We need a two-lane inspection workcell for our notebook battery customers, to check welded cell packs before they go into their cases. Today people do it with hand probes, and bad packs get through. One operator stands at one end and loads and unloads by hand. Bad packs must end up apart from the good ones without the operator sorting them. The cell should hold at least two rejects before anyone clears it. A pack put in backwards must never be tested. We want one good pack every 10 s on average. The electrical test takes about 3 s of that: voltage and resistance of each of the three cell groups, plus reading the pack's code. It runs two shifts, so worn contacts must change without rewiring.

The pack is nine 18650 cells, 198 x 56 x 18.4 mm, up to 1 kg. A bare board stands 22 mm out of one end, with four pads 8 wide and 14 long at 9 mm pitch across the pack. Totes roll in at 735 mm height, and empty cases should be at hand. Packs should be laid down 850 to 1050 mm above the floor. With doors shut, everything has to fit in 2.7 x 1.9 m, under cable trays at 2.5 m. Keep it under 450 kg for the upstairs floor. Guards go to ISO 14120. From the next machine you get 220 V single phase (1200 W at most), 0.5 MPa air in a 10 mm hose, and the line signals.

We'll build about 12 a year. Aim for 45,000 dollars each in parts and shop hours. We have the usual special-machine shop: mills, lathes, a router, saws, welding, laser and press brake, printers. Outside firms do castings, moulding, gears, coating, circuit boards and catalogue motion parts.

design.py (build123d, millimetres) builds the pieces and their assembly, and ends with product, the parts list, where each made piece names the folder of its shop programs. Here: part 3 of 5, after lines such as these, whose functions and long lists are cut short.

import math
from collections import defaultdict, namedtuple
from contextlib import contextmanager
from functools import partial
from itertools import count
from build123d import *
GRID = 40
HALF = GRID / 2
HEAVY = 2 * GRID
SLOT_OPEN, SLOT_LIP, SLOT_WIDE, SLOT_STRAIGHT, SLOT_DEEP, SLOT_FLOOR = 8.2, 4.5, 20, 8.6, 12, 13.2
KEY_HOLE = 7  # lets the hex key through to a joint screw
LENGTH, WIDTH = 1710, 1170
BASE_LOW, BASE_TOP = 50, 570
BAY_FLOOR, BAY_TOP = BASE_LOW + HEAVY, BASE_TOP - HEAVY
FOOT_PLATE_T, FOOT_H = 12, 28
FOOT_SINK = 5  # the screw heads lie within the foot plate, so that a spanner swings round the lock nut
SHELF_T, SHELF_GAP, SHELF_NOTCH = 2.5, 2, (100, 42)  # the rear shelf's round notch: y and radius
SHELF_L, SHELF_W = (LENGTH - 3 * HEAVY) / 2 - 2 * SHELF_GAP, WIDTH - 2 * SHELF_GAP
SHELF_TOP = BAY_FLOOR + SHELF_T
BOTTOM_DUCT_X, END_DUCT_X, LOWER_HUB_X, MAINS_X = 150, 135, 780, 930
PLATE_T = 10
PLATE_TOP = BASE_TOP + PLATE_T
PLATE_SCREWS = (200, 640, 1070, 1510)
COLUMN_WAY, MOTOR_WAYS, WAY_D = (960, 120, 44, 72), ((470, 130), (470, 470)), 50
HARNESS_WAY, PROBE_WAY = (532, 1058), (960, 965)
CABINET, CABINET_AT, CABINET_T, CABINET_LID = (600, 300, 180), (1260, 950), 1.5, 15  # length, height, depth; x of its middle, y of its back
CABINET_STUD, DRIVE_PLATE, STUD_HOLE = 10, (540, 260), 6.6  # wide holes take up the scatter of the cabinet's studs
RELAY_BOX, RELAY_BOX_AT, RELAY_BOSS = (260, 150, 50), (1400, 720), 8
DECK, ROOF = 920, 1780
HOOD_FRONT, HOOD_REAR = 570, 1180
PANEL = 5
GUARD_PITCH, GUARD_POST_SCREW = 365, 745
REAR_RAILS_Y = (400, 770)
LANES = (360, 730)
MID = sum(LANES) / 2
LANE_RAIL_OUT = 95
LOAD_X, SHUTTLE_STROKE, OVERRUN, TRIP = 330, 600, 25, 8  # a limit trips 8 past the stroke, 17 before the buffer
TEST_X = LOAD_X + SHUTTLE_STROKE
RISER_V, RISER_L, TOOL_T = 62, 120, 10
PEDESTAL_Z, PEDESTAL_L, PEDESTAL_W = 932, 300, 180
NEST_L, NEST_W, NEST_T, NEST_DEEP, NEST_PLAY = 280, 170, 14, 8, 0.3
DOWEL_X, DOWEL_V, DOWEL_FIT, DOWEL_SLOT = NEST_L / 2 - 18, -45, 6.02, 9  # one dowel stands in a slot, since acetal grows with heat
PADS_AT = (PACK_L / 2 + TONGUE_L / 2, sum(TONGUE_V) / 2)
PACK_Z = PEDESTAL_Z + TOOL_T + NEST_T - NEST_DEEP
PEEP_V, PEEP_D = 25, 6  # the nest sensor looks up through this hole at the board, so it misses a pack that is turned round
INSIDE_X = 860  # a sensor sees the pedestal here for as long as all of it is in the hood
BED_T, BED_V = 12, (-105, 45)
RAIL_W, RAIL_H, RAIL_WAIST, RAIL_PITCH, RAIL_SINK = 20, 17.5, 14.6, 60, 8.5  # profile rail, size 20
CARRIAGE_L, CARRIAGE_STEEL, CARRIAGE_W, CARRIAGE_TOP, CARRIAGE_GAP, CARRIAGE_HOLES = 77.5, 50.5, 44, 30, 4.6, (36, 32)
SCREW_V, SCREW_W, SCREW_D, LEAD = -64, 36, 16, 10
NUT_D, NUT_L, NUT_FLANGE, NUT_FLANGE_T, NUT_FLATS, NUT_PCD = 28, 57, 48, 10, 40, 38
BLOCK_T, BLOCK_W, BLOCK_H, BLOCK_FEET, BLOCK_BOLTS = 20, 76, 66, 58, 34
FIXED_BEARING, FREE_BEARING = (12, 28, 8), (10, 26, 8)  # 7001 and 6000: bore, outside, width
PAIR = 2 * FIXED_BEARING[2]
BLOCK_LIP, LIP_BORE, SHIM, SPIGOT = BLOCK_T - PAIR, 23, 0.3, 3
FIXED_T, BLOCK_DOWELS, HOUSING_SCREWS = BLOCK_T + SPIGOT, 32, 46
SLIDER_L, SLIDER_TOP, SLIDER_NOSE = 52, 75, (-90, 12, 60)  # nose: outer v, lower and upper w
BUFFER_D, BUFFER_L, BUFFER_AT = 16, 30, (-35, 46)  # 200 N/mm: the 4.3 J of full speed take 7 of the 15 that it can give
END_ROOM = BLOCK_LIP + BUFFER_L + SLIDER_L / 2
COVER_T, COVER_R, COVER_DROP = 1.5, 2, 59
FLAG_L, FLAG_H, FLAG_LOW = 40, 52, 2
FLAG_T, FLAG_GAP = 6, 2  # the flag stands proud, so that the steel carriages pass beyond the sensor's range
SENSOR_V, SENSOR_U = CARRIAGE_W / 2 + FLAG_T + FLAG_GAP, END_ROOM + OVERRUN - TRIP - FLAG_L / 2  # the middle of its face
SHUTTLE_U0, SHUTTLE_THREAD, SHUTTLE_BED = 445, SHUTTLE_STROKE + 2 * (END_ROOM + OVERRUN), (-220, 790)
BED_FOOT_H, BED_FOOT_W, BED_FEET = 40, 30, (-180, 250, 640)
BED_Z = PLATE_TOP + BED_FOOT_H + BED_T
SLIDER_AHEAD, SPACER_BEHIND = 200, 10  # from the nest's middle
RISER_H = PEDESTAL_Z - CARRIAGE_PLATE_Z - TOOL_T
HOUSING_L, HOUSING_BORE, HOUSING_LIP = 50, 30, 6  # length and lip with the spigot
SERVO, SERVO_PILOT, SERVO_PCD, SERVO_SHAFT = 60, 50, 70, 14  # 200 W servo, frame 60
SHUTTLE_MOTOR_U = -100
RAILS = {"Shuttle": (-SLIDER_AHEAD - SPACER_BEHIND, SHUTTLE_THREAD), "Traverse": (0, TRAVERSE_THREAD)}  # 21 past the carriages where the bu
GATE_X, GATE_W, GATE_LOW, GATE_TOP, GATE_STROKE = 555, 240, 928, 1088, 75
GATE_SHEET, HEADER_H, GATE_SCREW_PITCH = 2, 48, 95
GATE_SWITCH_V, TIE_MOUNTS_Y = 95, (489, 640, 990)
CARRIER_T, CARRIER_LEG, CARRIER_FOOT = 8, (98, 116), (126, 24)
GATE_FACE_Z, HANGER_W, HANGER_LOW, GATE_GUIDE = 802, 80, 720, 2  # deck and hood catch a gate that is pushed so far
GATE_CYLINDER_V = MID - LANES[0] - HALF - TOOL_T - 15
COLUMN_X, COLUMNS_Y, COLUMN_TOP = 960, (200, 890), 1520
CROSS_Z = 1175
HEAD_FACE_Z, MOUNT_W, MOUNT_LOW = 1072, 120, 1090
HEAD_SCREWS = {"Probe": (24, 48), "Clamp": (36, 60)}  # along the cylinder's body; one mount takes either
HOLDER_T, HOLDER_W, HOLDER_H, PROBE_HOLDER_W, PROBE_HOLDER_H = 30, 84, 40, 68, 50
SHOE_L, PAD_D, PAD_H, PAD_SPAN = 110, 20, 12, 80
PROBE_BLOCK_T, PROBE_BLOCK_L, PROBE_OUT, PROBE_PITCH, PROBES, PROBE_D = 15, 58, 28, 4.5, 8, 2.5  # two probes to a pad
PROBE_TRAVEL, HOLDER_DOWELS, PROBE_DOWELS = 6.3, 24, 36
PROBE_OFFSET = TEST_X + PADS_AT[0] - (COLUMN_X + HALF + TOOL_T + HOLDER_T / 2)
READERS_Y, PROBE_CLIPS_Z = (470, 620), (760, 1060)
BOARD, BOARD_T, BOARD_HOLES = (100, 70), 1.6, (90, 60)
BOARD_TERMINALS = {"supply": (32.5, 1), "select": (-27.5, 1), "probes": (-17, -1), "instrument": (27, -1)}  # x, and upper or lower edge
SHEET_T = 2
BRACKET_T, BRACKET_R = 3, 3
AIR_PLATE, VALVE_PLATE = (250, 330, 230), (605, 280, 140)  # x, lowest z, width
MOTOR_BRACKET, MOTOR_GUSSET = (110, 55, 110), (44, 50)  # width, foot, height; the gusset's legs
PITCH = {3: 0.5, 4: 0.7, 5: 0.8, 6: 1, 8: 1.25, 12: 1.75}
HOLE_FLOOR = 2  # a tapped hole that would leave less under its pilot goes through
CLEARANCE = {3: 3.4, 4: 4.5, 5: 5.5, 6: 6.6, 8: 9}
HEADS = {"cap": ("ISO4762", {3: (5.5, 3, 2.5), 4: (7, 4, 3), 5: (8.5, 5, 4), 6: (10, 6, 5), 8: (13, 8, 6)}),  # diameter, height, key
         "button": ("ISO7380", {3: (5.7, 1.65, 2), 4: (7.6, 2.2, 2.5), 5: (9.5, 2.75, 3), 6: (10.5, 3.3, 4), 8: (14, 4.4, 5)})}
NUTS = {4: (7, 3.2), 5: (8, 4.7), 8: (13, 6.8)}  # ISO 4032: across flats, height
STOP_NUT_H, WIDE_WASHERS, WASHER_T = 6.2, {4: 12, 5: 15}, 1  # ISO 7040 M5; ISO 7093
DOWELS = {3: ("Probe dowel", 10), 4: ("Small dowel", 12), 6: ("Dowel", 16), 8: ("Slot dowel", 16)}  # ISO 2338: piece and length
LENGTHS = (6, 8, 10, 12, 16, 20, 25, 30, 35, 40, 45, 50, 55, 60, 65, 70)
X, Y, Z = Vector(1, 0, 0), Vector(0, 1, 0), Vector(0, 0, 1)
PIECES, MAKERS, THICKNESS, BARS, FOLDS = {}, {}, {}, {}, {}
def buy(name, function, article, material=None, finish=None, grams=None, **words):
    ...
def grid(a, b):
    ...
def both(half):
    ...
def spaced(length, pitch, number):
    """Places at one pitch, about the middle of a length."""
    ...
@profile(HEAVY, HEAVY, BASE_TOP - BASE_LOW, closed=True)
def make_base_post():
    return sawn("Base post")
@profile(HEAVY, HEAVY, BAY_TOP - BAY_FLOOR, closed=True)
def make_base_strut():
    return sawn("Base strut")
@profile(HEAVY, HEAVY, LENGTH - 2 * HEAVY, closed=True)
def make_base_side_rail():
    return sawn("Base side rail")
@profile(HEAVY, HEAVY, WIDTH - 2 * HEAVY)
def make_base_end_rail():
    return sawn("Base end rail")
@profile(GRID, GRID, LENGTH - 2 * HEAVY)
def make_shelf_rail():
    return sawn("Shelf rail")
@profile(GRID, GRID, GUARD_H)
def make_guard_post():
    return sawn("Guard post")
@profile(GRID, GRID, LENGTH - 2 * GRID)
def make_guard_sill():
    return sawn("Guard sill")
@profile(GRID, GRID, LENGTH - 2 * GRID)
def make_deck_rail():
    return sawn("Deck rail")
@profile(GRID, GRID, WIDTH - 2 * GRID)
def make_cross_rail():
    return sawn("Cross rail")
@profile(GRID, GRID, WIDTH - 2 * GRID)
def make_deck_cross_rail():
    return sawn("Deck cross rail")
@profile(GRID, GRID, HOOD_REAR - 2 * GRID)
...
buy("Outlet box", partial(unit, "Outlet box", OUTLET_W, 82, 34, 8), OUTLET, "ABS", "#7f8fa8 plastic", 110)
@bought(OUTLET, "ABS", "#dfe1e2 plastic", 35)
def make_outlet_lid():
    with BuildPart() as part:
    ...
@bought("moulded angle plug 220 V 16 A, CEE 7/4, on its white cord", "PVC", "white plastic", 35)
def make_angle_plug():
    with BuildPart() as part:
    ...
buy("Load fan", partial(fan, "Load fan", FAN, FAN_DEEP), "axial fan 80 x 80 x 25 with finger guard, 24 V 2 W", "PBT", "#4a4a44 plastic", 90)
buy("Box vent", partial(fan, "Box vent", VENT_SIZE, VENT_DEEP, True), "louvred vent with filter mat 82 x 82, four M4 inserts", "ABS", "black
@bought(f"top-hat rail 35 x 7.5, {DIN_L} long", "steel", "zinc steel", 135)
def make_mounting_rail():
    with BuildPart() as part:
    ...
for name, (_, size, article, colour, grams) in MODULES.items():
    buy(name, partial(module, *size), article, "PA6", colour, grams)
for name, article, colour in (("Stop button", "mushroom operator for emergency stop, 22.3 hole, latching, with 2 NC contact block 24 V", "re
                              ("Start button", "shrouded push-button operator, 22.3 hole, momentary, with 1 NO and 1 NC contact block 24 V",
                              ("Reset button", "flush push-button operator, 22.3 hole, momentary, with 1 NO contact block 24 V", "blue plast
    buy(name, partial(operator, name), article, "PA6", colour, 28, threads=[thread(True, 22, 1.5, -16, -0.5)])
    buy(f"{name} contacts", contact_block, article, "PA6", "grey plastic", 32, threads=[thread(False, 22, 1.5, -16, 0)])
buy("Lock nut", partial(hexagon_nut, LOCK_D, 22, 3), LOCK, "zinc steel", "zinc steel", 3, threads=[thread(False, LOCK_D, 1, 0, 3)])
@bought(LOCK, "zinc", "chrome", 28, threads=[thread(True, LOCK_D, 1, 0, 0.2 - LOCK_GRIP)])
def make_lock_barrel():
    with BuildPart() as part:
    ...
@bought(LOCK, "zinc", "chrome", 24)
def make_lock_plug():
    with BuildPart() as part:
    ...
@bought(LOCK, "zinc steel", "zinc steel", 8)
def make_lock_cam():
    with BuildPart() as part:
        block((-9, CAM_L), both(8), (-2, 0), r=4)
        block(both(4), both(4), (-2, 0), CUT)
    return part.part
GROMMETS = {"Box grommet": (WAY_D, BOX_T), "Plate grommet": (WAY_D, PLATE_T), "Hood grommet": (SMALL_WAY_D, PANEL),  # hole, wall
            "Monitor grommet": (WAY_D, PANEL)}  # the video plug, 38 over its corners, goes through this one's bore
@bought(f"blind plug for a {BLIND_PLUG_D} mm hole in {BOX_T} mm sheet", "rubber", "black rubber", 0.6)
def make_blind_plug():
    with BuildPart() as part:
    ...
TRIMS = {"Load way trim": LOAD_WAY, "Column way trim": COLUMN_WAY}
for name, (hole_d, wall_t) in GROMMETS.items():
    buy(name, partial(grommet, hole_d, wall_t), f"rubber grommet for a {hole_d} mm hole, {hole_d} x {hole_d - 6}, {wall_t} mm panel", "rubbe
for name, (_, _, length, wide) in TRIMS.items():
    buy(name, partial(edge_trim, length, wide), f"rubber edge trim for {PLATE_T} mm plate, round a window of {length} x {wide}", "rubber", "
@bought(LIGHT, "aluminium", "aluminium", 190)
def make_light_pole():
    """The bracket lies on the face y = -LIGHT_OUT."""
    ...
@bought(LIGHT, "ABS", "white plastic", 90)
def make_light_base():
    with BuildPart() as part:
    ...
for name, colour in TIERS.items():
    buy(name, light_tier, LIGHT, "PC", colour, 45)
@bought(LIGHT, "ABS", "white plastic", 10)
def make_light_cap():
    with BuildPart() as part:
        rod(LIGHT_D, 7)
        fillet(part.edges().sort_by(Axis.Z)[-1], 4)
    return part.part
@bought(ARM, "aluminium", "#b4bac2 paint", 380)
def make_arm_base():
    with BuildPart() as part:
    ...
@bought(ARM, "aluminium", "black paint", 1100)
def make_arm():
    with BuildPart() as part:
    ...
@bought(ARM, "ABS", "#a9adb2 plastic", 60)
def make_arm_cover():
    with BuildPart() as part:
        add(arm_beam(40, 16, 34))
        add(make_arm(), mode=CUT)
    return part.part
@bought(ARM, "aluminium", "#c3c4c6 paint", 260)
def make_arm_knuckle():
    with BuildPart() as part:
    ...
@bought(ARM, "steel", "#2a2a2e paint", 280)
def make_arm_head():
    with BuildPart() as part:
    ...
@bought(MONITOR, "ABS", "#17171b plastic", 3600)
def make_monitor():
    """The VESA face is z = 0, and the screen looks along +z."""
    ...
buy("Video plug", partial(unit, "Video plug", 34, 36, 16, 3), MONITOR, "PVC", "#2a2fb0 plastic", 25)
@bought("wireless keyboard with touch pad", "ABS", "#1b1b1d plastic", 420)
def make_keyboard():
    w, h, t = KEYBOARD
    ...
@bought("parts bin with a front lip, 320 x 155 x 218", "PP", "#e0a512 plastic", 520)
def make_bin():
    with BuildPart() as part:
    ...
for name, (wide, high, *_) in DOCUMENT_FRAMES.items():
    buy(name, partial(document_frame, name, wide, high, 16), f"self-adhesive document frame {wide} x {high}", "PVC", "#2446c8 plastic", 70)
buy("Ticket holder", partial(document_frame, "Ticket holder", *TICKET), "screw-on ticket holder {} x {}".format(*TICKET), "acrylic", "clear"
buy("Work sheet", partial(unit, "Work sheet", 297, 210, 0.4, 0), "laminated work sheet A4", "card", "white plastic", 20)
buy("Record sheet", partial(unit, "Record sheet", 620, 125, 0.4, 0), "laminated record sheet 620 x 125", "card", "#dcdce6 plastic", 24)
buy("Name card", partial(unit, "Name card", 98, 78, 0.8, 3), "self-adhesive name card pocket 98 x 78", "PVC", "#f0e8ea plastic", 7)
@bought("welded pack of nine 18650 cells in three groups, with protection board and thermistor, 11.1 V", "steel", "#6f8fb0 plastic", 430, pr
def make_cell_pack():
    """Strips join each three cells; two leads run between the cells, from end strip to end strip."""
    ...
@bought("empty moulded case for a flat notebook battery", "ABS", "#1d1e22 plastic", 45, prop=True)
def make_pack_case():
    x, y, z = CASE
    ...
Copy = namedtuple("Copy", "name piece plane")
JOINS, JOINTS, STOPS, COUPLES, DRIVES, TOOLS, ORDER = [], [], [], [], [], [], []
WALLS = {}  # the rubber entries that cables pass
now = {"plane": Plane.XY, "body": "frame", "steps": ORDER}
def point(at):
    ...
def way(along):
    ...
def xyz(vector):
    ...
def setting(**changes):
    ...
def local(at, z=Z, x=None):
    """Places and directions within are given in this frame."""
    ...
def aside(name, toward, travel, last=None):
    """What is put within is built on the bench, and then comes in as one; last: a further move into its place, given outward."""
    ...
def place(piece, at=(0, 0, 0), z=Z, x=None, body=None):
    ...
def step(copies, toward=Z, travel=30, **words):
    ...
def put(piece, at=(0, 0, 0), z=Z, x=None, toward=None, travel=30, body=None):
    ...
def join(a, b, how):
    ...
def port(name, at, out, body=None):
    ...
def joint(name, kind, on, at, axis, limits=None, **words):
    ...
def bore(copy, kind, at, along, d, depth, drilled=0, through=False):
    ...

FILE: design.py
def wall_under(copy, out):
    """The thickness of a flat piece that is entered square to its face, or None."""
    return THICKNESS.get(copy.piece) if abs(copy.plane.z_dir.dot(way(out))) > 0.9 else None


def tap(copy, at, out, d, length):
    """A thread for a screw that goes length deep."""
    wall = wall_under(copy, out)
    depth = math.ceil(length + 2 * PITCH[d])
    drilled = depth + math.ceil(3 * PITCH[d])
    if wall and (wall <= 2.5 * d + 2 or wall < drilled + HOLE_FLOOR):
        bore(copy, "tap", at, -out, d, wall, through=True)
    elif "bought" in PIECES[copy.piece]:
        bore(copy, "tap", at, -out, d, length + 0.5)
    else:
        bore(copy, "tap", at, -out, d, depth, drilled)


def screw_piece(head, d, length):
    return buy(f"{head.capitalize()} screw M{d}x{length}", partial(socket_screw, head, d, length), f"{HEADS[head][0]} M{d}x{length}")


def screws(d, spots, out, through, into=None, head="cap", sunk=0, reach=None, clear=5, singly=False, washer=None):
    """Screws whose heads look toward out, at spots on the first of the pieces that they pass through (each a copy, or a copy
    and its thickness). into: the copy that is tapped, or "nut"; reach: how far they may stand out of the last piece;
    clear: how far their tips start above the spots; washer: a wide one lies on polycarbonate, under the "head" or the "nut",
    and the nut is a stop nut (0.8 N m give 5 MPa). Screws on what moves, and on motors and bearings, get medium thread locker,
    but none that passes through polycarbonate, which it would crack."""
    stack = [(item, THICKNESS[item.piece]) if isinstance(item, Copy) else item for item in through]
    spots = [Vector(spot) for spot in spots]
    if washer == "head":
        step([place(f"Wide washer M{d}", spot, out) for spot in spots], out, 5)
        spots, stack = [spot + out * WASHER_T for spot in spots], [(None, WASHER_T), *stack]
    elif washer:
        stack.append((None, WASHER_T))
    grip = sum(t for _, t in stack) - sunk
    if into == "nut":
        reach = min(size for size in LENGTHS if size > grip + (STOP_NUT_H if washer else NUTS[d][1])) - grip + 0.1
    elif reach is None:
        wall = wall_under(into, out)
        reach = 2 * d if wall is None else min(wall, 2.5 * d)
    length = max(size for size in LENGTHS if size <= grip + reach)
    heads, backs = [], []
    for spot in spots:
        heads.append(place(screw_piece(head, d, length), spot - out * sunk, out))
        if sunk:
            bore(stack[0][0], "sink", spot, -out, math.ceil(HEADS[head][1][d][0] + 1), sunk)
        for copy, t in stack:
            if copy:
                bore(copy, "plain", spot, -out, CLEARANCE[d], t, through=True)
            spot -= out * t
        if into == "nut":
            backs.append(place("Stop nut" if washer else f"Nut M{d}", spot, -out))
        elif into:
            tap(into, spot, out, d, length - grip)
    for batch in [[screw] for screw in heads] if singly else [heads]:
        step(batch, out, length + sunk + clear)
    if washer == "nut":
        step([place(f"Wide washer M{d}", spot - out * grip, out) for spot in spots], -out, 15)
    if backs:
        for batch in [[nut] for nut in backs] if singly else [backs]:
            step(batch, -out, 15)


DOWEL_TIGHT, DOWEL_FREE = -0.02, 0.02


def ream(copy, at, out, d, length):
    """A hole for a dowel that goes length deep."""
    wall = wall_under(copy, out)
    if wall and wall <= length + 6:
        bore(copy, "ream", at, -out, d, wall, through=True)
    else:
        bore(copy, "ream", at, -out, d, length + 2, length + 3)


def dowels(d, spots, out, host, proud=None):
    """Pins that are pressed into host at spots on its face, and stand proud of it toward out."""
    piece, length = DOWELS[d]
    proud, spots = proud or length / 2, [Vector(spot) for spot in spots]
    pins = [place(piece, spot - out * (length - proud), out) for spot in spots]
    step(pins, out, length)
    for pressed, spot in zip(pins, spots):
        ream(host, spot, out, d + DOWEL_TIGHT, length - proud)
        join(pressed, host, "press")
    return d, spots, out, proud


def located(copy, pins):
    """Reams a piece for the pins that it is set on."""
    d, spots, out, proud = pins
    for spot in spots:
        ream(copy, spot, -out, d + DOWEL_FREE, proud)
    return copy


def slot_nuts(d, out, *rows):
    """Turns sprung hammer nuts into slots, where they stay; each row is the slot's direction and the spots on the profile's face."""
    spots = []
    for along, row in rows:
        for spot in map(Vector, row):
            nut = place(f"Hammer nut M{d}", spot - out * SLOT_LIP, out, along)
            step([nut], out, 20, turn={"at": xyz(nut.plane.origin), "axis": xyz(way(out)), "angle": 90})
            spots.append(spot)
    return d, out, spots


def slot_screws(nuts, through, head="button", sunk=0, clear=5):
    d, out, spots = nuts
    grip = sum(THICKNESS[item.piece] if isinstance(item, Copy) else item[1] for item in through)
    screws(d, [spot + out * grip for spot in spots], out, through, head=head, sunk=sunk, reach=SLOT_DEEP - 1, clear=clear)


def sunk_bolts(d, spots, out, bar, under=(), into=None, reach=None):
    """Cap screws right through a 40 profile, their heads on the floor of a slot."""
    for spot in spots:
        bore(bar, "plain", spot, -out, HEADS["cap"][1][d][0] + 1, SLOT_LIP + 1)
    screws(d, [Vector(spot) - out * SLOT_DEEP for spot in spots], out, [(bar, GRID - SLOT_DEEP), *under], into, reach=reach, clear=SLOT_DEEP + 5)


CORE_THREAD, AIR_MPA = 24, 0.5
GATE_MPA = 0.3  # a gate shuts with 45 N and its 15 N of weight, under the 75 N that a powered guard may have


def ends(bar, hosts, cores=((0, 0),)):
    """An M8 button screw stands in each of these bores; its head slides into the host's slot, and is tightened through a key hole."""
    with setting(plane=bar.plane):
        for host, z, out in zip(hosts, (0, BARS[bar.piece][2]), (-Z, Z)):
            if host:
                across = BARS[host.piece][0 if abs(host.plane.x_dir.dot(way(out))) > 0.9 else 1]
                spots = [Vector(x, y, z) for x, y in cores]
                step([place(screw_piece("button", 8, 25), spot + out * SLOT_LIP, out) for spot in spots], out, 30)
                for spot in spots:
                    bore(bar, "core", spot, -out, 8, CORE_THREAD)
                    bore(host, "plain", spot + out * across, -out, KEY_HOLE, across, through=True)


def slide_in(bar, hosts, toward, travel, cores=((0, 0),)):
    with aside(bar.name.lower(), toward, travel):
        step([bar])
        ends(bar, hosts, cores)


def cores_toward(bar, side):
    """The two bores of an 80 x 80 profile that lie toward one side."""
    return [(x, y) for x, y in grid(GRID, GRID) if (bar.plane.x_dir * x + bar.plane.y_dir * y).dot(side) > 0]


def duct(name, start, along, out, under=(), fixing="slot", holds=None):
    """A wiring duct whose base lies at start; it is held in a slot beneath it, or by nuts behind the pieces under it."""
    length, _, height = DUCTS[name]
    below = sum(THICKNESS[copy.piece] for copy in under)
    spots = [Vector(start) + along * s for s in holds or (40, length - 40)]
    nuts = slot_nuts(5, out, (along, [spot - out * below for spot in spots])) if fixing == "slot" else fixing
    trough = put(name, start, out, along, travel=15)
    if fixing == "nut":
        screws(5, [spot + out * DUCT_WALL for spot in spots], out, [(trough, DUCT_WALL), *under], "nut", "button", clear=height)
    else:
        slot_screws(nuts, [(trough, DUCT_WALL), *under], clear=height)
    put(f"{name} cover", start, out, along, travel=10)


def line_hole(piece, sheet, at, inward):
    """A cable hole that starts at this point of a sheet, with its grommet."""
    d, t = GROMMETS[piece]
    bore(sheet, "plain", at, inward, d, t, through=True)
    put(piece, at, inward, travel=t + 4)


def earth(name, at, out, along, into="slot", sheet=None, travel=8):
    """An earth wire's own screw, on teeth that bite through the coat: a washer's, or those of a plate that bridges the slot.
    along is the lug's way, and the slot's."""
    at = Vector(at)
    nuts = slot_nuts(5, out, (along, [at])) if into == "slot" else None
    under, t = ("Earthing plate", EARTH_PLATE_T) if nuts else ("Toothed washer", TOOTHED_T)
    put(under, at, out, along, travel=travel)
    step([place(piece, at + out * t, out, along) for piece in ("Earth lug", "Lug sleeve")], out, travel)
    stack = [(None, LUG_T + t)]
    if nuts:
        slot_screws(nuts, stack)
    else:
        screws(5, [at + out * (LUG_T + t)], out, stack + [sheet] * bool(sheet), into, "button", reach=8.5, clear=travel)
    port(f"earth {name}", at + out * (t + LUG_BARREL / 2) + along * (LUG_NECK + LUG_SLEEVE), along)


def clip(piece, d, at, side, through=(), into="nut"):
    """A P-clip that stands on a face which looks along z, with its screw toward side."""
    spot = Vector(at) + side * clip_sizes(d)[1]
    nuts = slot_nuts(5, Z, (Z.cross(side), [spot])) if into == "slot" else None
    stack = [(put(piece, at, Z, side, travel=10), CLIP_T), *through]
    slot_screws(nuts, stack) if nuts else screws(5, [spot + Z * CLIP_T], Z, stack, into, "button", reach=9)


def cylinder(kind, name, at, z, x, mount, holes, speed, pull_mpa=AIR_MPA, fit=None):
    """Screws a guided cylinder with its elbows and switches onto a plate; its tool face is at, and it strokes along z.
    fit puts a tool on its rods, on the bench."""
    size = CYLINDERS[kind]
    tail = -BODY_BACK - size.length
    with local(at, z, x):
        case, rods = place(f"{kind} cylinder"), place(f"{kind} rods", body=name)
        joint(name, "slide", now["body"], (0, 0, 0), Z, (0, size.stroke))
        if fit:
            with aside(f"{name} head", Y, 30), setting(body=name):
                step([case, rods])
                fit(rods)
        else:
            step([case, rods], Y)
        screws(5, [(x, size.thick / 2, -BODY_BACK - z) for x in both(size.holes / 2) for z in holes], Y, [(case, size.thick)], mount, sunk=8, reach=9)
        for hand, end, z in ((1, "in", -BODY_BACK - PORT_IN), (-1, "out", tail + PORT_IN)):
            seat = Vector(hand * size.width / 2, 0, z)
            bore(case, "tap", seat, -X * hand, 5, 4)
            put("Flow elbow", seat, X * hand, -Z, travel=8)
            port(f"{name} air {end}", seat + X * hand * ELBOW_AXIS - Z * ELBOW_REACH, -Z)
            reed = Vector(hand * REED_X, size.thick / 2 - REED, z)
            join(put("Reed switch", reed, Y, X, travel=8), case, "clamp")
            port(f"{name} reed {end}", reed + Y * REED, Y)
    force = round(pull_mpa * math.pi * (size.bore ** 2 - (size.bore / 2) ** 2) / 4)  # on the rod side of the piston
    DRIVES.append({"joint": name, "by": [case.name, rods.name], "rated": force, "peak": round(AIR_MPA * math.pi * size.bore ** 2 / 4), "speed": speed})
    return rods


# ---------------------------------------------------------------- layout: the cell, in the order in which it is built

def lay_base():
    corners = [(x, y) for x in (GRID, LENGTH - GRID) for y in (GRID, WIDTH - GRID)]
    levels = ((BASE_LOW + GRID, Z), (BASE_TOP - GRID, -Z))  # each rail is screwed by the bores toward the bay
    posts = {(x, y): place("Base post", (x, y, BASE_LOW), x=X if y == GRID else -X) for x, y in corners}
    end_rails = {}
    for x, inward in ((GRID, X), (LENGTH - GRID, -X)):
        with aside(f"end frame {len(end_rails) + 1}", Z, 600):
            end_rails[x] = [place("Base end rail", (x, HEAVY, z), Y, Z) for z, _ in levels]
            step(end_rails[x])
            strut = place("Base strut", (x, MID, BAY_FLOOR), x=Z.cross(inward))
            slide_in(strut, end_rails[x], Y, 620, cores_toward(strut, X))
    low, high = zip(*end_rails.values())
    spine = place("Base side rail", (HEAVY, MID, levels[1][0]), X, -Z)
    slide_in(spine, high, Y, 620, cores_toward(spine, -Z))
    slide_in(place("Shelf rail", (HEAVY, MID, BAY_FLOOR - HALF), X), low, Y, 620)
    for x, rails in end_rails.items():
        for rail, (_, side) in zip(rails, levels):
            ends(rail, (posts[x, GRID], posts[x, WIDTH - GRID]), cores_toward(rail, side))
    step(posts.values(), Z, 520)
    for y, hand, side_name in ((GRID, 1, "near"), (WIDTH - GRID, -1, "far")):
        with aside(f"{side_name} side frame", Z, 530):
            rails = [place("Base side rail", (HEAVY, y, z), X, -Z * hand) for z, _ in levels]
            step(rails)
            strut = place("Base strut", (LENGTH / 2, y, BAY_FLOOR), x=X * hand)
            slide_in(strut, rails, X, 830, cores_toward(strut, Y * hand))
            for rail, (_, side) in zip(rails, levels):
                ends(rail, (posts[GRID, y], posts[LENGTH - GRID, y]), cores_toward(rail, side))
    for (x, y), post in posts.items():
        under = Vector(x, y, BASE_LOW - FOOT_PLATE_T)
        foot_plate = put("Foot plate", under, toward=-Z, travel=10)
        spots = [under + (*core, 0) for core in grid(GRID, GRID)]
        screws(8, spots, -Z, [foot_plate], head="button", sunk=FOOT_SINK, reach=20)
        for spot in spots:
            bore(post, "core", spot + Z * FOOT_PLATE_T, Z, 8, CORE_THREAD)
        bore(foot_plate, "tap", under, Z, 12, FOOT_PLATE_T, through=True)
        with aside(f"foot under {post.name.lower()}", -Z, 45):
            step([place("Foot stud", (x, y, FOOT_H)), place("Foot base", (x, y, FOOT_H))])
            put("Foot lock nut", under - Z * 6, travel=50)


def shut_case(name, case, size, lid):
    top = put(f"{name} lid", (0, 0, size[2] - lid), travel=10)
    screws(4, [(x, y, size[2]) for x, y in case_posts(size)], Z, [(top, lid)], case, "button", reach=10)


def lay_drive_cabinet(shelf):
    """The 220 V gear. Its lid is on the far side; in its frame z points that way, y is up and the harness leaves toward +x."""
    length, height, _ = CABINET
    face = CABINET_T + CABINET_STUD + THICKNESS["Drive plate"]
    with local((*CABINET_AT, SHELF_TOP + height / 2), Y, -X):
        with aside("drive cabinet", Z, 240):
            case = put("Drive cabinet")
            WALLS["top"] = put("Top entry", (TOP_ENTRY[0], height / 2 - CABINET_T, TOP_ENTRY[1]), Y, X, travel=8)
            WALLS["side"] = put("Side entry", (length / 2 - CABINET_T, *SIDE_ENTRY), X, Z, travel=8)
        screws(5, [(x, -height / 2 - SHELF_T, z) for x in both(240) for z in (45, 110)], -Y, [shelf, (case, CABINET_T)], "nut", "button")
        with aside("drive plate", Z, CABINET[2]):
            sheet = put("Drive plate", (0, 0, CABINET_T + CABINET_STUD))

            def on_drive_plate(piece, size, x, upper=(), lower=()):
                """upper, lower: the names of its plugs on these faces."""
                with local((x, 0, face)):
                    item = put(piece)
                    screws(4, [(0, y, EAR_T) for y in both(size[1] / 2 + 7)], Z, [(item, EAR_T)], sheet, "button")
                    for names, side in ((upper, 1), (lower, -1)):
                        for name, along in zip(names, spaced(0, 12, len(names))):
                            port(f"{item.name} {name}", (along, side * size[1] / 2, size[2] - 25), Y * side)

            for n, x in enumerate((160, 70, -20), 1):
                on_drive_plate("Servo drive", DRIVE_SIZE, x, ("motor", "encoder", "home", "end"), ("mains", "signal", "torque off"))
                port(f"earth drive {n}", (x, DRIVE_SIZE[1] / 2, face + DRIVE_EARTH), Y)
            on_drive_plate("Contactor", CONTACTOR_SIZE, -130, ("mains",), ("load", "coil"))
            on_drive_plate("Earth bar", EARTH_BAR, 230)
            for i, y in enumerate(spaced(0, EARTH_PITCH, EARTH_WAYS)):
                port(f"earth bar {i}", (230, y, face + EARTH_BAR[2]), Z)
            earth("cabinet", (210, 110, face), Z, -Y, sheet)
        studs = [(x, y, face) for x, y in DRIVE_PLATE_STUDS]
        for stud in studs:
            bore(sheet, "plain", stud, -Z, STUD_HOLE, THICKNESS[sheet.piece], through=True)
        screws(5, studs, Z, [(None, THICKNESS[sheet.piece])], case, "button", reach=7)
        shut_case("Drive cabinet", case, CABINET, CABINET_LID)


def lay_relay_box(shelf):
    """The boards stand close to the instrument, whose scanner outputs work them."""
    seat = CABINET_T + RELAY_BOSS
    with local((*RELAY_BOX_AT, SHELF_TOP), x=Y):
        case = put("Relay box")
        screws(4, [(x, 0, CABINET_T) for x in both(RELAY_BOX[0] / 2 - 13)], Z, [(case, CABINET_T), shelf], "nut", "button", clear=RELAY_BOX[2])
        for piece, edge in (("Select entry", 1), ("Measuring entry", -1)):
            WALLS[edge] = put(piece, (0, edge * (RELAY_BOX[1] / 2 - CABINET_T), RELAY_ENTRY_Z), Y * edge, X, travel=8)
        for n, x in enumerate(RELAY_BOARDS_X, 1):
            board = put("Relay board", (x, 0, seat), travel=RELAY_BOX[2])
            screws(3, [(x + a, b, seat + BOARD_T) for a, b in grid(*BOARD_HOLES)], Z, [board], case, reach=6.5)
            for terminal, (along, edge) in BOARD_TERMINALS.items():
                port(f"board {n} {terminal}", (x + along, edge * (BOARD[1] / 2 - 1), seat + 7), Y * edge)
        shut_case("Relay box", case, RELAY_BOX, RELAY_LID)


def lay_bottom_bay():
    shelves = []
    for name, x0 in (("Front shelf", HEAVY + SHELF_GAP), ("Rear shelf", (LENGTH + HEAVY) / 2 + SHELF_GAP)):
        nuts = slot_nuts(5, Z, (X, [(x0 + x, y, BAY_FLOOR) for x in (15, SHELF_L - 50) for y in (GRID + HALF, MID, WIDTH - GRID - HALF)]))
        if not shelves:
            duct_nuts = slot_nuts(5, Z, (X, [(BOTTOM_DUCT_X + s, HALF, BAY_FLOOR) for s in (40, DUCTS["Bottom duct"][0] - 40)]))
        shelves.append(put(name, (x0, SHELF_GAP, BAY_FLOOR), toward=-Y, travel=WIDTH))
        slot_screws(nuts, shelves[-1:])
    front, rear = shelves
    duct("Bottom duct", (BOTTOM_DUCT_X, HALF, SHELF_TOP), X, Z, [front], duct_nuts)
    duct("End duct", (END_DUCT_X, (WIDTH - DUCTS["End duct"][0]) / 2, SHELF_TOP), Y, Z, [front], "nut")

    def hanging_plate(name, x0, low, width, y, out):
        """Hangs from the lower inner slot of a top rail."""
        nuts = slot_nuts(6, out, (X, [(x0 + x, y, BAY_TOP + HALF) for x in (20, width - 20)]))
        sheet = put(name, (x0, y + (THICKNESS[name] if out.Y > 0 else 0), low), -Y, toward=out, travel=10)
        slot_screws(nuts, [sheet])
        return sheet

    sheet = hanging_plate("Air set plate", *AIR_PLATE, HEAVY, Y)
    with local(AIR_AT):
        air = place("Air set")
        step([air, place("Filter bowl", (0, 0, -48)), place("Filter element", (0, 0, -48)), place("Gauge", (REGULATOR_X, -26, 0), -Y),
              place("Shut off knob", (SHUT_OFF_X, 0, 26))], -Y, 90)
        screws(5, [(x, AIR_BACK + SHEET_T, z) for x in (0, SHUT_OFF_X) for z in both(14)], Y, [sheet], air, "button")
        port("air in", (-50, 0, 0), -X)
        port("air out", (SHUT_OFF_X + 45, 0, 0), X)
        port("dump valve", (SHUT_OFF_X, AIR_BACK - 14, -26), -Z)
        port("pressure switch", (REGULATOR_X + 18, AIR_BACK - 8, -26), -Z)
    sheet = hanging_plate("Valve plate", *VALVE_PLATE, HEAVY, Y)
    with local((MANIFOLD_AT[0], HEAVY, MANIFOLD_AT[1]), -Y):
        manifold = put("Valve manifold", travel=90)
        screws(5, [(x, y, -SHEET_T) for x, y in grid(70, 120)], -Z, [sheet], manifold, "button")
        port("manifold supply", (0, -92, 17), -Y)
        port("manifold coils", (-30, 78, 17), Y)
        port("manifold feeds", (-10, 78, 17), Y)
        for i in range(VALVES):
            for end, z in (("in", 10), ("out", 24)):
                port(f"valve {i} {end}", (58, (i + 0.5 - VALVES / 2) * VALVE_PITCH, z), X)
    lay_drive_cabinet(rear)
    lay_relay_box(rear)
    earth("base", (LENGTH / 2 + HALF, WIDTH - HEAVY, 260), -Y, Z)
    earth("rear shelf", (925, 950, SHELF_TOP), Z, Y, "nut", rear)
    earth("front shelf", (780, 1040, SHELF_TOP), Z, X, "nut", front)
    clip("Mains clip", MAINS_D, (MAINS_X, 300, SHELF_TOP), -X, [rear])
    for piece, (x, y), (_, high, deep) in (("Computer", COMPUTER_AT, COMPUTER_SIZE), ("Instrument", INSTRUMENT_AT, INSTRUMENT_SIZE)):
        join(put(piece, (x, y + deep, SHELF_TOP + high / 2), -Y, toward=Z, travel=450), rear, "rests")
        for i in range(12):
            port(f"{piece} {i}", (x - 50 + 20 * (i % 6), y + deep, SHELF_TOP + 60 + 40 * (i // 6)), Y)
    for i in range(OUTLETS):
        with local((OUTLETS_AT[0] + i * OUTLET_PITCH, OUTLETS_AT[1], SHELF_TOP)):
            outlet = place("Outlet box")
            lid = place("Outlet lid", (0, 0, 34))
            step([outlet, lid])
            screws(4, [(x, 26, -SHELF_T) for x in both(28)], -Z, [rear], outlet, "button")
            if i:
                port(f"outlet {i}", (0, 41, 17), Y)
            else:
                join(put("Angle plug", (0, 0, 44), travel=15), lid, "rests")  # the socket's contact springs, which grip its pins, are not drawn
                port("outlet 0", (28, 0, 51), X)
    port("outlet feed", (OUTLETS_AT[0] - OUTLET_W / 2, OUTLETS_AT[1], SHELF_TOP + 17), -X)


HUB_EARS = [Y * y for y in both(HUB_SIZE[1] / 2 + 9)]


def hub_ports(name):
    for i, (x, y) in enumerate(HUB_PORTS):
        port(f"{name} {i}", (x, y, HUB_SIZE[2] - 3), Z)
    port(f"{name} trunk", (HUB_SIZE[0] / 2, 0, 12), X)


def lay_mechanism_plate():
    nuts = slot_nuts(6, Z, (X, [(x, y, BASE_TOP) for x in PLATE_SCREWS for y in (GRID + HALF, MID - HALF, WIDTH - GRID - HALF)]))
    table = put("Mechanism plate", (0, 0, BASE_TOP))
    slot_screws(nuts, [table])
    with local((LOWER_HUB_X, MID, PLATE_TOP), x=Y):
        screws(5, [ear + Z * EAR_T for ear in HUB_EARS], Z, [(put("Sensor hub"), EAR_T)], table, "button")
        hub_ports("lower hub")
    for at in (HARNESS_WAY, PROBE_WAY, *MOTOR_WAYS):
        line_hole("Plate grommet", table, (*at, BASE_TOP), Z)
    for piece, (x, y, *_) in TRIMS.items():
        put(piece, (x, y, BASE_TOP), travel=PLATE_T + 4)
    earth("plate", (740, 1020, BASE_TOP), -Z, X, table, travel=100)
    return table


def block_places(length):
    """The middles of the fixed and the free block."""
    return BLOCK_LIP - FIXED_T / 2, length - BLOCK_LIP + BLOCK_T / 2


def lay_screw_axis(kind, name, length, at, spacers=()):
    """Bed, rail, ball screw and bearings in the axis' own frame, with the slider drawn at u = at.
    The rail is pushed against three pins and each block stands on two, whose holes are all cut in one set-up."""
    turning = f"{name} screw"
    start, end = RAILS[kind]
    bed = put(f"{kind} bed", (0, 0, -BED_T))
    dowels(6, [(u, -RAIL_W / 2 - 3, 0) for u in (start + 70, (start + end) / 2, end - 70)], Z, bed, 4)
    block_pins = [dowels(6, [(u, SCREW_V + v, 0) for v in both(BLOCK_DOWELS / 2)], Z, bed, 6) for u in block_places(length)]
    rail = put(f"{kind} rail", (start, 0, 0))
    screws(5, [(start + u, 0, RAIL_H) for u in spaced(end - start, RAIL_PITCH, int((end - start) // RAIL_PITCH))], Z, [(rail, RAIL_H)], bed, sunk=RAIL_SINK)
    carriages = [put("Carriage", (u, 0, 0), toward=X, travel=end + GRID - u, body=name) for u in (*spacers, at)]
    with aside(f"{name} screw set", Z, 80):
        with local((0, SCREW_V, SCREW_W), X, Y):
            screw, nut = place(f"{kind} ball screw", body=turning), place(f"{kind} ball nut", (0, 0, at - SLIDER_L / 2), body=name)
            step([screw, nut])
        with setting(body=name):
            slider = put("Slider", (at, 0, 0), toward=X, travel=length - at + GRID)
            offset = NUT_PCD / math.sqrt(2)
            screws(5, [(at - SLIDER_L / 2 - NUT_FLANGE_T, SCREW_V + v, SCREW_W + w) for v, w in grid(offset, offset)], -X, [(nut, NUT_FLANGE_T)], slider)
            buffers = []
            for out in (-X, X):
                seat = Vector(at, *BUFFER_AT) + out * SLIDER_L / 2
                tap(slider, seat, out, 5, 8)
                buffers.append(put("Buffer", seat, out, travel=10))
            flag = put("Limit flag", (at, CARRIAGE_W / 2, FLAG_LOW), Y, -X)
            screws(4, [(at + u, CARRIAGE_W / 2 + FLAG_T, FLAG_LOW + FLAG_H - 10) for u in both(7)], Y, [flag], slider, "button")
            slider_pins = dowels(4, [(at + u, 0, SLIDER_TOP) for u in both(CARRIAGE_HOLES[0] / 2)], Z, slider)
        with local((0, SCREW_V, SCREW_W), X, Y):
            fixed = put("Fixed block", (0, 0, -PAIR - SPIGOT), toward=-Z, travel=55)
            put("Bearing shim", toward=-Z, travel=50)
            for z in (-PAIR / 2, -PAIR):
                step([place("Fixed bearing inner", (0, 0, z), body=turning), place("Fixed bearing outer", (0, 0, z))], -Z, 50)
            put("Bearing lock nut", (0, 0, -PAIR), -Z, travel=35, body=turning)
            step([place("Free bearing inner", (0, 0, length), body=turning), place("Free bearing outer", (0, 0, length))], Z, 15)
            put("Circlip", (0, 0, length + FREE_BEARING[2] + 0.05), travel=5, body=turning)
            free = put("Free block", (0, 0, length - BLOCK_LIP), travel=25)
            joint(turning, "hinge", "frame", (0, 0, -PAIR / 2), Z)
    for end, u, pins in zip((fixed, free), block_places(length), block_pins):
        screws(6, [(u, SCREW_V + v, -BED_T) for v in both(BLOCK_FEET / 2)], -Z, [bed], located(end, pins), sunk=6.5, reach=15)
    for end, u, inward in (("home", SENSOR_U, 1), ("end", length - SENSOR_U, -1)):
        put("Limit sensor", (u, SENSOR_V, SENSOR / 2), Z * inward, X * inward, Y, 20)
        screws(3, [(u + inward * s, SENSOR_V + SENSOR / 2 + 2, SENSOR) for s in LIMIT_SCREWS], Z, [(None, SENSOR)], bed, reach=8)
        port(f"{name} {end}", (u + inward * LIMIT_X[1], SENSOR_V + SENSOR / 2 + 2, SENSOR / 2), X * inward)
    limits = (END_ROOM - at, length - END_ROOM - at)
    joint(name, "slide", "frame", (at, 0, RAIL_H), X, limits)
    STOPS.extend({"joint": name, "at": limit, "between": [buffer.name, end.name]} for limit, buffer, end in zip(limits, buffers, (fixed, free)))
    COUPLES.append({"follows": turning, "drive": name, "ratio": -360 / LEAD, "between": [screw.name, nut.name], "unit": True})
    return bed, carriages, slider, slider_pins, screw, fixed, free


def lay_cover(kind, length, fixed, free):
    top = BLOCK_H + COVER_T
    cover = put(f"{kind} cover", (length / 2, SCREW_V - (COVER_R + COVER_T) / 2, top), -Z, toward=-Y, travel=90)
    for end, u in zip((fixed, free), block_places(length)):
        screws(4, [(u, SCREW_V + v, top) for v in both(BLOCK_FEET / 2)], Z, [cover], end, "button", reach=7)


def carriage_screws(top, carriage, u, between):
    spots = [(u + a, b, SLIDER_TOP + TOOL_T) for a, b in grid(*CARRIAGE_HOLES)]
    screws(5, spots, Z, [top, (between, SLIDER_TOP - CARRIAGE_TOP)], carriage, sunk=5.5, reach=5.5)


def block_bolts(fixed, through, into):
    screws(5, [(BLOCK_LIP, SCREW_V + v, SCREW_W + w) for v, w in grid(BLOCK_BOLTS, BLOCK_BOLTS)], X, [fixed, *through], into, sunk=10, singly=True)


SERVO_RATED, SERVO_PEAK, SERVO_SPEED = 360, 1080, 500  # N and mm/s: 0.64 and 1.91 N m at 3000 rpm on a 10 mm lead, 90% efficient
JAW_RATED, JAW_PEAK = 60, 75  # N at each jaw; 140 from the guides the peak is 10.5 N m


def lay_shuttle(n, lane, table):
    name = f"shuttle {n}"
    nest = TEST_X - SHUTTLE_U0
    with local((SHUTTLE_U0, lane, BED_Z)):
        feet = [put("Bed foot", (u, 0, -BED_T - BED_FOOT_H)) for u in BED_FEET]
        with aside(f"{name} axis", Z, 100):
            bed, carriages, slider, pins, screw, fixed, free = lay_screw_axis("Shuttle", name, SHUTTLE_THREAD, nest + SLIDER_AHEAD, [nest - SPACER_BEHIND])
            with local((0, SCREW_V, SCREW_W), X, Y):
                housing = put("Coupling housing", (0, 0, -PAIR - HOUSING_L), toward=-Z, travel=35)
                screws(4, [(0, y, BLOCK_LIP) for y in both(HOUSING_SCREWS / 2)], Z, [fixed], housing, sunk=5, reach=7)  # they keep the bearings shut in without the motor
                coupling = put("Coupling", (0, 0, 4 - PAIR - HOUSING_L), toward=-Z, travel=40, body=f"{name} screw")
                for z in (-9.5, -28.5):
                    bore(housing, "plain", (8.5, SERVO / 2, -PAIR - HOUSING_L - z), -Y, 6, SERVO / 2 - 8)  # for the coupling's key
                head, shaft = place("Angle head", (0, 0, SHUTTLE_MOTOR_U)), place("Angle head shaft", (0, 0, SHUTTLE_MOTOR_U), body=f"{name} screw")
                with local((-ADAPTER_END, 0, SHUTTLE_MOTOR_U), X, Z):
                    motor = place("Shuttle servo")
                    for plug, z in zip(("motor", "encoder"), PLUGS_AT):
                        port(f"{name} {plug}", (SERVO / 2 + 12, 0, -z), X)
                step([head, shaft, motor], -Z, 25)
            join(coupling, screw, "clamp")
            join(coupling, shaft, "clamp")
            block_bolts(fixed, [housing], head)
        DRIVES.append({"joint": name, "by": [head.name, shaft.name], "rated": SERVO_RATED, "peak": SERVO_PEAK, "speed": SERVO_SPEED})
        for foot, u in zip(feet, BED_FEET):
            screws(6, [(u, v, 0) for v in (BED_V[0] + 10, BED_V[1] - 10)], Z, [bed, foot], table, sunk=6.5)
        lay_cover("Shuttle", SHUTTLE_THREAD, fixed, free)
        width, foot, height = MOTOR_BRACKET
        side, floor, middle = SHUTTLE_MOTOR_U - SERVO / 2, PLATE_TOP - BED_Z, BED_V[0] - 2 - width / 2
        with aside(f"{name} motor bracket", -X, 30):
            bracket = put("Motor bracket", (side, middle, floor + height / 2), -X, -Y)
            join(put("Motor gusset", (side - BRACKET_T, middle - BRACKET_T / 2, floor + BRACKET_T), Y, -X, Z), bracket, "weld")
        screws(5, [(side - BRACKET_T, SCREW_V - v, SCREW_W) for v in (52, 70)], -X, [bracket], head)
        screws(6, [(side - foot + 18, middle + v, floor + BRACKET_T) for v in both(35)], Z, [bracket], table)
        with setting(body=name):
            spacer = put("Carriage spacer", (nest - SPACER_BEHIND, 0, CARRIAGE_TOP))
            with aside(f"{name} carriage", Z, 30):
                top = located(put("Carriage plate", (nest, 0, SLIDER_TOP)), pins)
                risers = []
                for v in both(RISER_V):
                    pins = dowels(4, [(nest, v, SLIDER_TOP + TOOL_T)], Z, top)
                    risers.append(located(put("Riser", (nest, v + TOOL_T / 2, SLIDER_TOP + TOOL_T + RISER_H / 2), -Y, toward=Z), pins))
                    screws(5, [(nest + u, v, SLIDER_TOP) for u in both(45)], -Z, [top], risers[-1], "cap", reach=10)
            carriage_screws(top, carriages[0], nest - SPACER_BEHIND, spacer)
            carriage_screws(top, carriages[1], nest + SLIDER_AHEAD, slider)
    return risers


def lay_lane_sensors(n, lane):
    top = PEDESTAL_Z - 4
    for piece, size, x, z, out in (("Nest sensor", EYE, LOAD_X + PADS_AT[0], DECK - HALF, Y), ("Inside sensor", INSIDE_SENSOR, INSIDE_X, top - INSIDE_SENSOR[1] / 2, -Y)):
        face = Vector(x, lane, 0) + out * HALF
        nuts = slot_nuts(5, out, (X, [face + (s, 0, DECK - HALF) for s in both(9)]))
        slot_screws(nuts, [(put(piece, face + Z * z, out, travel=10), size[2])], clear=2)
        port(f"{piece} {n}", face + out * size[2] / 2 + (size[0] / 2, 0, DECK - HALF), X)


def lay_guard_frame(table):
    low, high = PLATE_TOP + HALF, DECK - HALF
    sides = (HALF, WIDTH - HALF)
    with aside("guard frame", Z, 400):
        posts = {(x, y): place("Guard post", (x, y, PLATE_TOP)) for x in (HALF, LENGTH - HALF) for y in sides}
        rails = [place("Deck rail", (GRID, y, high), X) for y in sides]
        crosses = [place("Deck cross rail", (x, GRID, high), Y) for x in (HALF, HOOD_REAR - HALF, LENGTH - HALF)]
        step(crosses)
        for y in (LANES[0] - LANE_RAIL_OUT, LANES[0], MID, LANES[1], LANES[1] + LANE_RAIL_OUT):
            slide_in(place("Lane rail", (GRID, y, high), X), crosses[:2], Y, WIDTH - y)
        for y in REAR_RAILS_Y:
            slide_in(place("Rear rail", (HOOD_REAR, y, high), X), crosses[1:], Y, WIDTH - y)
        ends(crosses[1], rails)
        step(rails, X, HOOD_REAR)
        for cross, x in zip(crosses[::2], (HALF, LENGTH - HALF)):
            ends(cross, [posts[x, y] for y in sides])
        for rail, y in zip(rails, sides):
            ends(rail, (posts[HALF, y], posts[LENGTH - HALF, y]))
        step(posts.values(), -Z, 45)
        for x in (LENGTH - HALF, HALF):
            slide_in(place("Cross rail", (x, GRID, low), Y), [posts[x, y] for y in sides], -Z, 45)
        sills = [place("Guard sill", (GRID, y, low), X) for y in sides]
        for sill, y in zip(sills, sides):
            slide_in(sill, (posts[HALF, y], posts[LENGTH - HALF, y]), -Z, 45)
        for n, lane in enumerate(LANES, 1):
            lay_lane_sensors(n, lane)
    for y, inward in ((GRID, Y), (WIDTH - GRID, -Y)):  # brackets behind the sills
        for i in (-1, 0, 1):
            with local((LENGTH / 2 + i * 1.5 * GUARD_PITCH, y, PLATE_TOP), x=inward):
                nuts = slot_nuts(6, X, (Y, [Z * HALF]))
                bracket = put("Corner bracket", travel=120)
                slot_screws(nuts, [(bracket, ANGLE_WALL)])
                screws(6, [(HALF, 0, ANGLE_WALL)], Z, [(bracket, ANGLE_WALL)], table, "button", reach=9)
    earth("guard", (1000, WIDTH - GRID, low), -Y, -X)
    earth("sill", (1060, WIDTH - GRID, low), -Y, X)
    earth("deck rail from sill", (940, WIDTH - GRID, high), -Y, X)
    earth("plate top", (940, WIDTH - 2 * HEAVY + HALF, PLATE_TOP), Z, Y, table)
    return rails

def lay_nest(n, lane, risers):
    name = f"shuttle {n}"
    with local((TEST_X, lane, PEDESTAL_Z)), setting(body=name):
        with aside(f"pedestal {n}", Z, 30):
            pedestal = put("Pedestal")
            pins = [dowels(4, [(0, v, 0)], -Z, pedestal) for v in both(RISER_V)]
            dowels(6, [(u, DOWEL_V, TOOL_T) for u in both(DOWEL_X)], Z, pedestal, 6)
        for riser, v, pair in zip(risers, both(RISER_V), pins):
            screws(5, [(u, v, TOOL_T) for u in both(45)], Z, [pedestal], located(riser, pair), sunk=5.5, reach=12)
        nest = put("Nest", (0, 0, TOOL_T))
        bore(nest, "ream", (-DOWEL_X, DOWEL_V, TOOL_T), Z, DOWEL_FIT, NEST_T, through=True)
        for copy, z, t in ((pedestal, 0, TOOL_T), (nest, TOOL_T, NEST_T)):
            bore(copy, "plain", (PADS_AT[0], PEEP_V, z), Z, PEEP_D, t, through=True)
        screws(5, [(u, v, TOOL_T + NEST_T) for u, v in grid(NEST_L - 36, NEST_W - 36)], Z, [nest], pedestal, sunk=6)
        TOOLS.append({"on": nest.name, "at": xyz(point((0, 0, PACK_Z - PEDESTAL_Z))), "payload_kg": 1})
    return nest


def lay_pack(n, lane, nest):
    pack = place("Cell pack", (TEST_X, lane, PACK_Z), body=f"shuttle {n}")
    ORDER.append({"put": [pack.name], "path": [xyz(Z * (NEST_DEEP + 2)), xyz(X * NEST_L)]})
    join(pack, nest, "rests")


def lay_gate(n, lane, inward):
    """In the gate's frame y points to the middle of the cell; the comb stays on the loading side."""
    name = f"gate {n}"
    middle = GATE_X + CARRIER_T / 2
    face = MID - LANES[0] - HALF
    with local((middle, lane, 0), x=X * inward):
        nuts = slot_nuts(6, -Y, (X, [(x, face, DECK - HALF) for x in both(25)]))
        with aside(f"{name} cylinder", -Y, 15):
            hanger = put("Gate hanger", (0, face, HANGER_LOW), -Y)
            rods = cylinder("Gate", name, (0, GATE_CYLINDER_V, GATE_FACE_Z), Z, -X, hanger, (24, 54), 100, GATE_MPA)
        slot_screws(nuts, [hanger])
        with setting(body=name):
            with aside(f"{name} carrier", -X * inward, 80):
                carrier = put("Gate carrier", (-CARRIER_T / 2, 0, GATE_FACE_Z + CARRIER_T), X, Y)
                foot = put("Gate foot", (0, GATE_CYLINDER_V, GATE_FACE_Z), toward=-Z)
                screws(4, [(0, v, GATE_FACE_Z) for v in (CARRIER_LEG[0] + 6, CARRIER_FOOT[0] - 6)], -Z, [foot], carrier, reach=12)
            screws(5, [(x, GATE_CYLINDER_V + y, GATE_FACE_Z + CARRIER_T) for x, y in grid(*CYLINDERS["Gate"].tool)], Z, [foot], rods)
            target = put("Gate actuator", (0, -GATE_SWITCH_V, GATE_TOP), x=Y, travel=10)
            screws(3, [(0, s - GATE_SWITCH_V, GATE_TOP + GATE_TARGET[2]) for s in both(8)], Z, [(target, GATE_TARGET[2])], carrier)
    with setting(body=name):
        front = GATE_X - PANEL
        layers = [put(piece, (x, lane, z), -X, -Y) for piece, x, z in (("Gate pane", GATE_X, GATE_LOW), ("Gate comb", front, GATE_LOW), ("Gate header", front - GATE_SHEET, GATE_TOP))]
        screws(6, [(front - 2 * GATE_SHEET, lane + i * GATE_SCREW_PITCH, GATE_TOP - HEADER_H / 2) for i in (-1, 0, 1)], -X, layers[::-1], carrier, "button")


def lay_bridge(table):
    with aside("bridge", Z, 400):
        columns = [place("Column", (COLUMN_X, y, PLATE_TOP)) for y in COLUMNS_Y]
        step(columns)
        slide_in(place("Cross member", (COLUMN_X, COLUMNS_Y[0] + GRID, CROSS_Z), Y), columns, Z, 400, [(0, y) for y in both(HALF)])
    for y in COLUMNS_Y:
        for out in (-X, X):
            with local(Vector(COLUMN_X, y, PLATE_TOP) + out * HALF, x=out):
                nuts = slot_nuts(6, X, (Z, [(0, v, z) for v in both(HALF) for z in (50, 120)]))
                foot = put("Column foot", toward=X, travel=15)
                slot_screws(nuts, [(foot, GUSSET_WALL)], "cap")
                screws(8, [(45, v, GUSSET_WALL) for v in both(24)], Z, [(foot, GUSSET_WALL)], table)
    earth("bridge", (COLUMN_X + HALF, COLUMNS_Y[0] - HALF, 820), X, -Z)
    for z in PROBE_CLIPS_Z:
        with local((COLUMN_X, COLUMNS_Y[1] + GRID, z), Y):
            clip("Probe lead clip", 2 * PROBE_LEAD_D, -X * clip_sizes(2 * PROBE_LEAD_D)[1], X, into="slot")
    for y, toward_lane in zip(READERS_Y, (-Y, Y)):
        nuts = slot_nuts(5, -X, (Y, [(COLUMN_X - HALF, y, CROSS_Z - HALF)]))
        middle = Vector(COLUMN_X - HALF, y, CROSS_Z - HALF - READER_SIZE[1] / 2 - 14)
        reader = place("Code reader", middle, -X, -Y)
        neck = middle - (READER_SIZE[2] / 2, 0, READER_SIZE[1] / 2)
        tap(reader, neck, -Z, *LENS_NECK)
        step([reader, place("Reader lens", neck, Z, toward_lane)], -X)
        slot_screws(nuts, [(reader, EAR_T)])
        port(f"reader {y}", (COLUMN_X - HALF - READER_SIZE[2] + 10, y, CROSS_Z - HALF - 14), Z)
    return columns


def fit_clamp(rods):
    holder = put("Tool holder", travel=10)
    shoe = put("Clamp shoe", (0, 0, HOLDER_H), travel=15)
    screws(5, [(x, y, HOLDER_H + TOOL_T) for x, y in grid(*CYLINDERS["Clamp"].tool)], Z, [shoe, holder], rods, reach=ROD_PLATE_T)
    for y in both(PAD_SPAN / 2):
        tap(shoe, (0, y, HOLDER_H + TOOL_T), Z, 5, 8)
        put("Clamp pad", (0, y, HOLDER_H + TOOL_T), travel=10)


def fit_probes(rods):
    """The holder is pinned to the cylinder's plate and to the probes' block."""
    name = now["body"]
    with aside(f"{name} holder", Z, 10):
        holder = put("Probe holder")
        located(rods, dowels(3, [(x, 0, 0) for x in both(HOLDER_DOWELS / 2)], -Z, holder, 3))
        pins = dowels(3, [(x, 0, PROBE_HOLDER_H) for x in both(PROBE_DOWELS / 2)], Z, holder, 3)
    seat = Vector(0, HOLDER_T / 2, FUSE_PLUG[1] / 2 + 1)
    plug = put("Probe plug", seat, Y, X)
    screws(3, [seat + (x, FUSE_PLUG[2], 0) for x in both(18)], Y, [(plug, FUSE_PLUG[2])], holder)
    port(f"{name} plug", seat + Y * FUSE_PLUG[2], Y)
    with aside(f"{name} tool", Z, 15):
        end = located(put("Probe block", (0, 0, PROBE_HOLDER_H)), pins)
        for i, x in enumerate(spaced(0, PROBE_PITCH, PROBES), 1):
            pin, spot = f"{name} pin {i}", Vector(PADS_AT[1] + x, PROBE_OFFSET, PROBE_HOLDER_H)
            socket, plunger = place("Probe socket", spot), place("Probe plunger", spot, body=pin)
            step([socket, plunger], Z, 30)
            bore(end, "ream", spot, Z, PROBE_D - 0.02, PROBE_BLOCK_T, through=True)
            join(socket, end, "press")  # the socket's press ring is not drawn
            joint(pin, "slide", name, spot + Z * PISTON[1], -Z, (0, PROBE_TRAVEL), holds_by="load")
            STOPS.extend({"joint": pin, "at": limit, "between": [plunger.name, socket.name]} for limit in (0, PROBE_TRAVEL))
            port(pin, spot - Z * PROBE_TAIL, -Z)
    screws(5, [(x, y, PROBE_HOLDER_H + PROBE_BLOCK_T) for x, y in grid(*CYLINDERS["Probe"].tool)], Z, [end, holder], rods, sunk=7, reach=ROD_PLATE_T)


def lay_head(kind, n, lane, out, speed, fit):
    """A clamp in front of the cross member, or the probes behind it. In the head's frame z points down and y away from the member."""
    name = f"{kind.lower()} {n}"
    face = Vector(COLUMN_X, lane, 0) + out * HALF
    across = out.cross(-Z)
    nuts = slot_nuts(6, out, (Y, [face + (0, v, CROSS_Z + z) for v, z in grid(MOUNT_W - 18, GRID)]))
    with aside(f"{name} mount", out, 15):  # two pins in the lower slot set its height and square it; along the slot it is set to the nest
        mount = put("Head mount", face + Z * MOUNT_LOW, out, across)
        dowels(8, [face + (0, v, CROSS_Z - HALF) for v in both(30)], -out, mount, 6)
    slot_screws(nuts, [mount])
    cylinder(kind, name, face + out * (TOOL_T + CYLINDERS[kind].thick / 2) + Z * HEAD_FACE_Z, -Z, across, mount, HEAD_SCREWS[kind], speed, fit=fit)
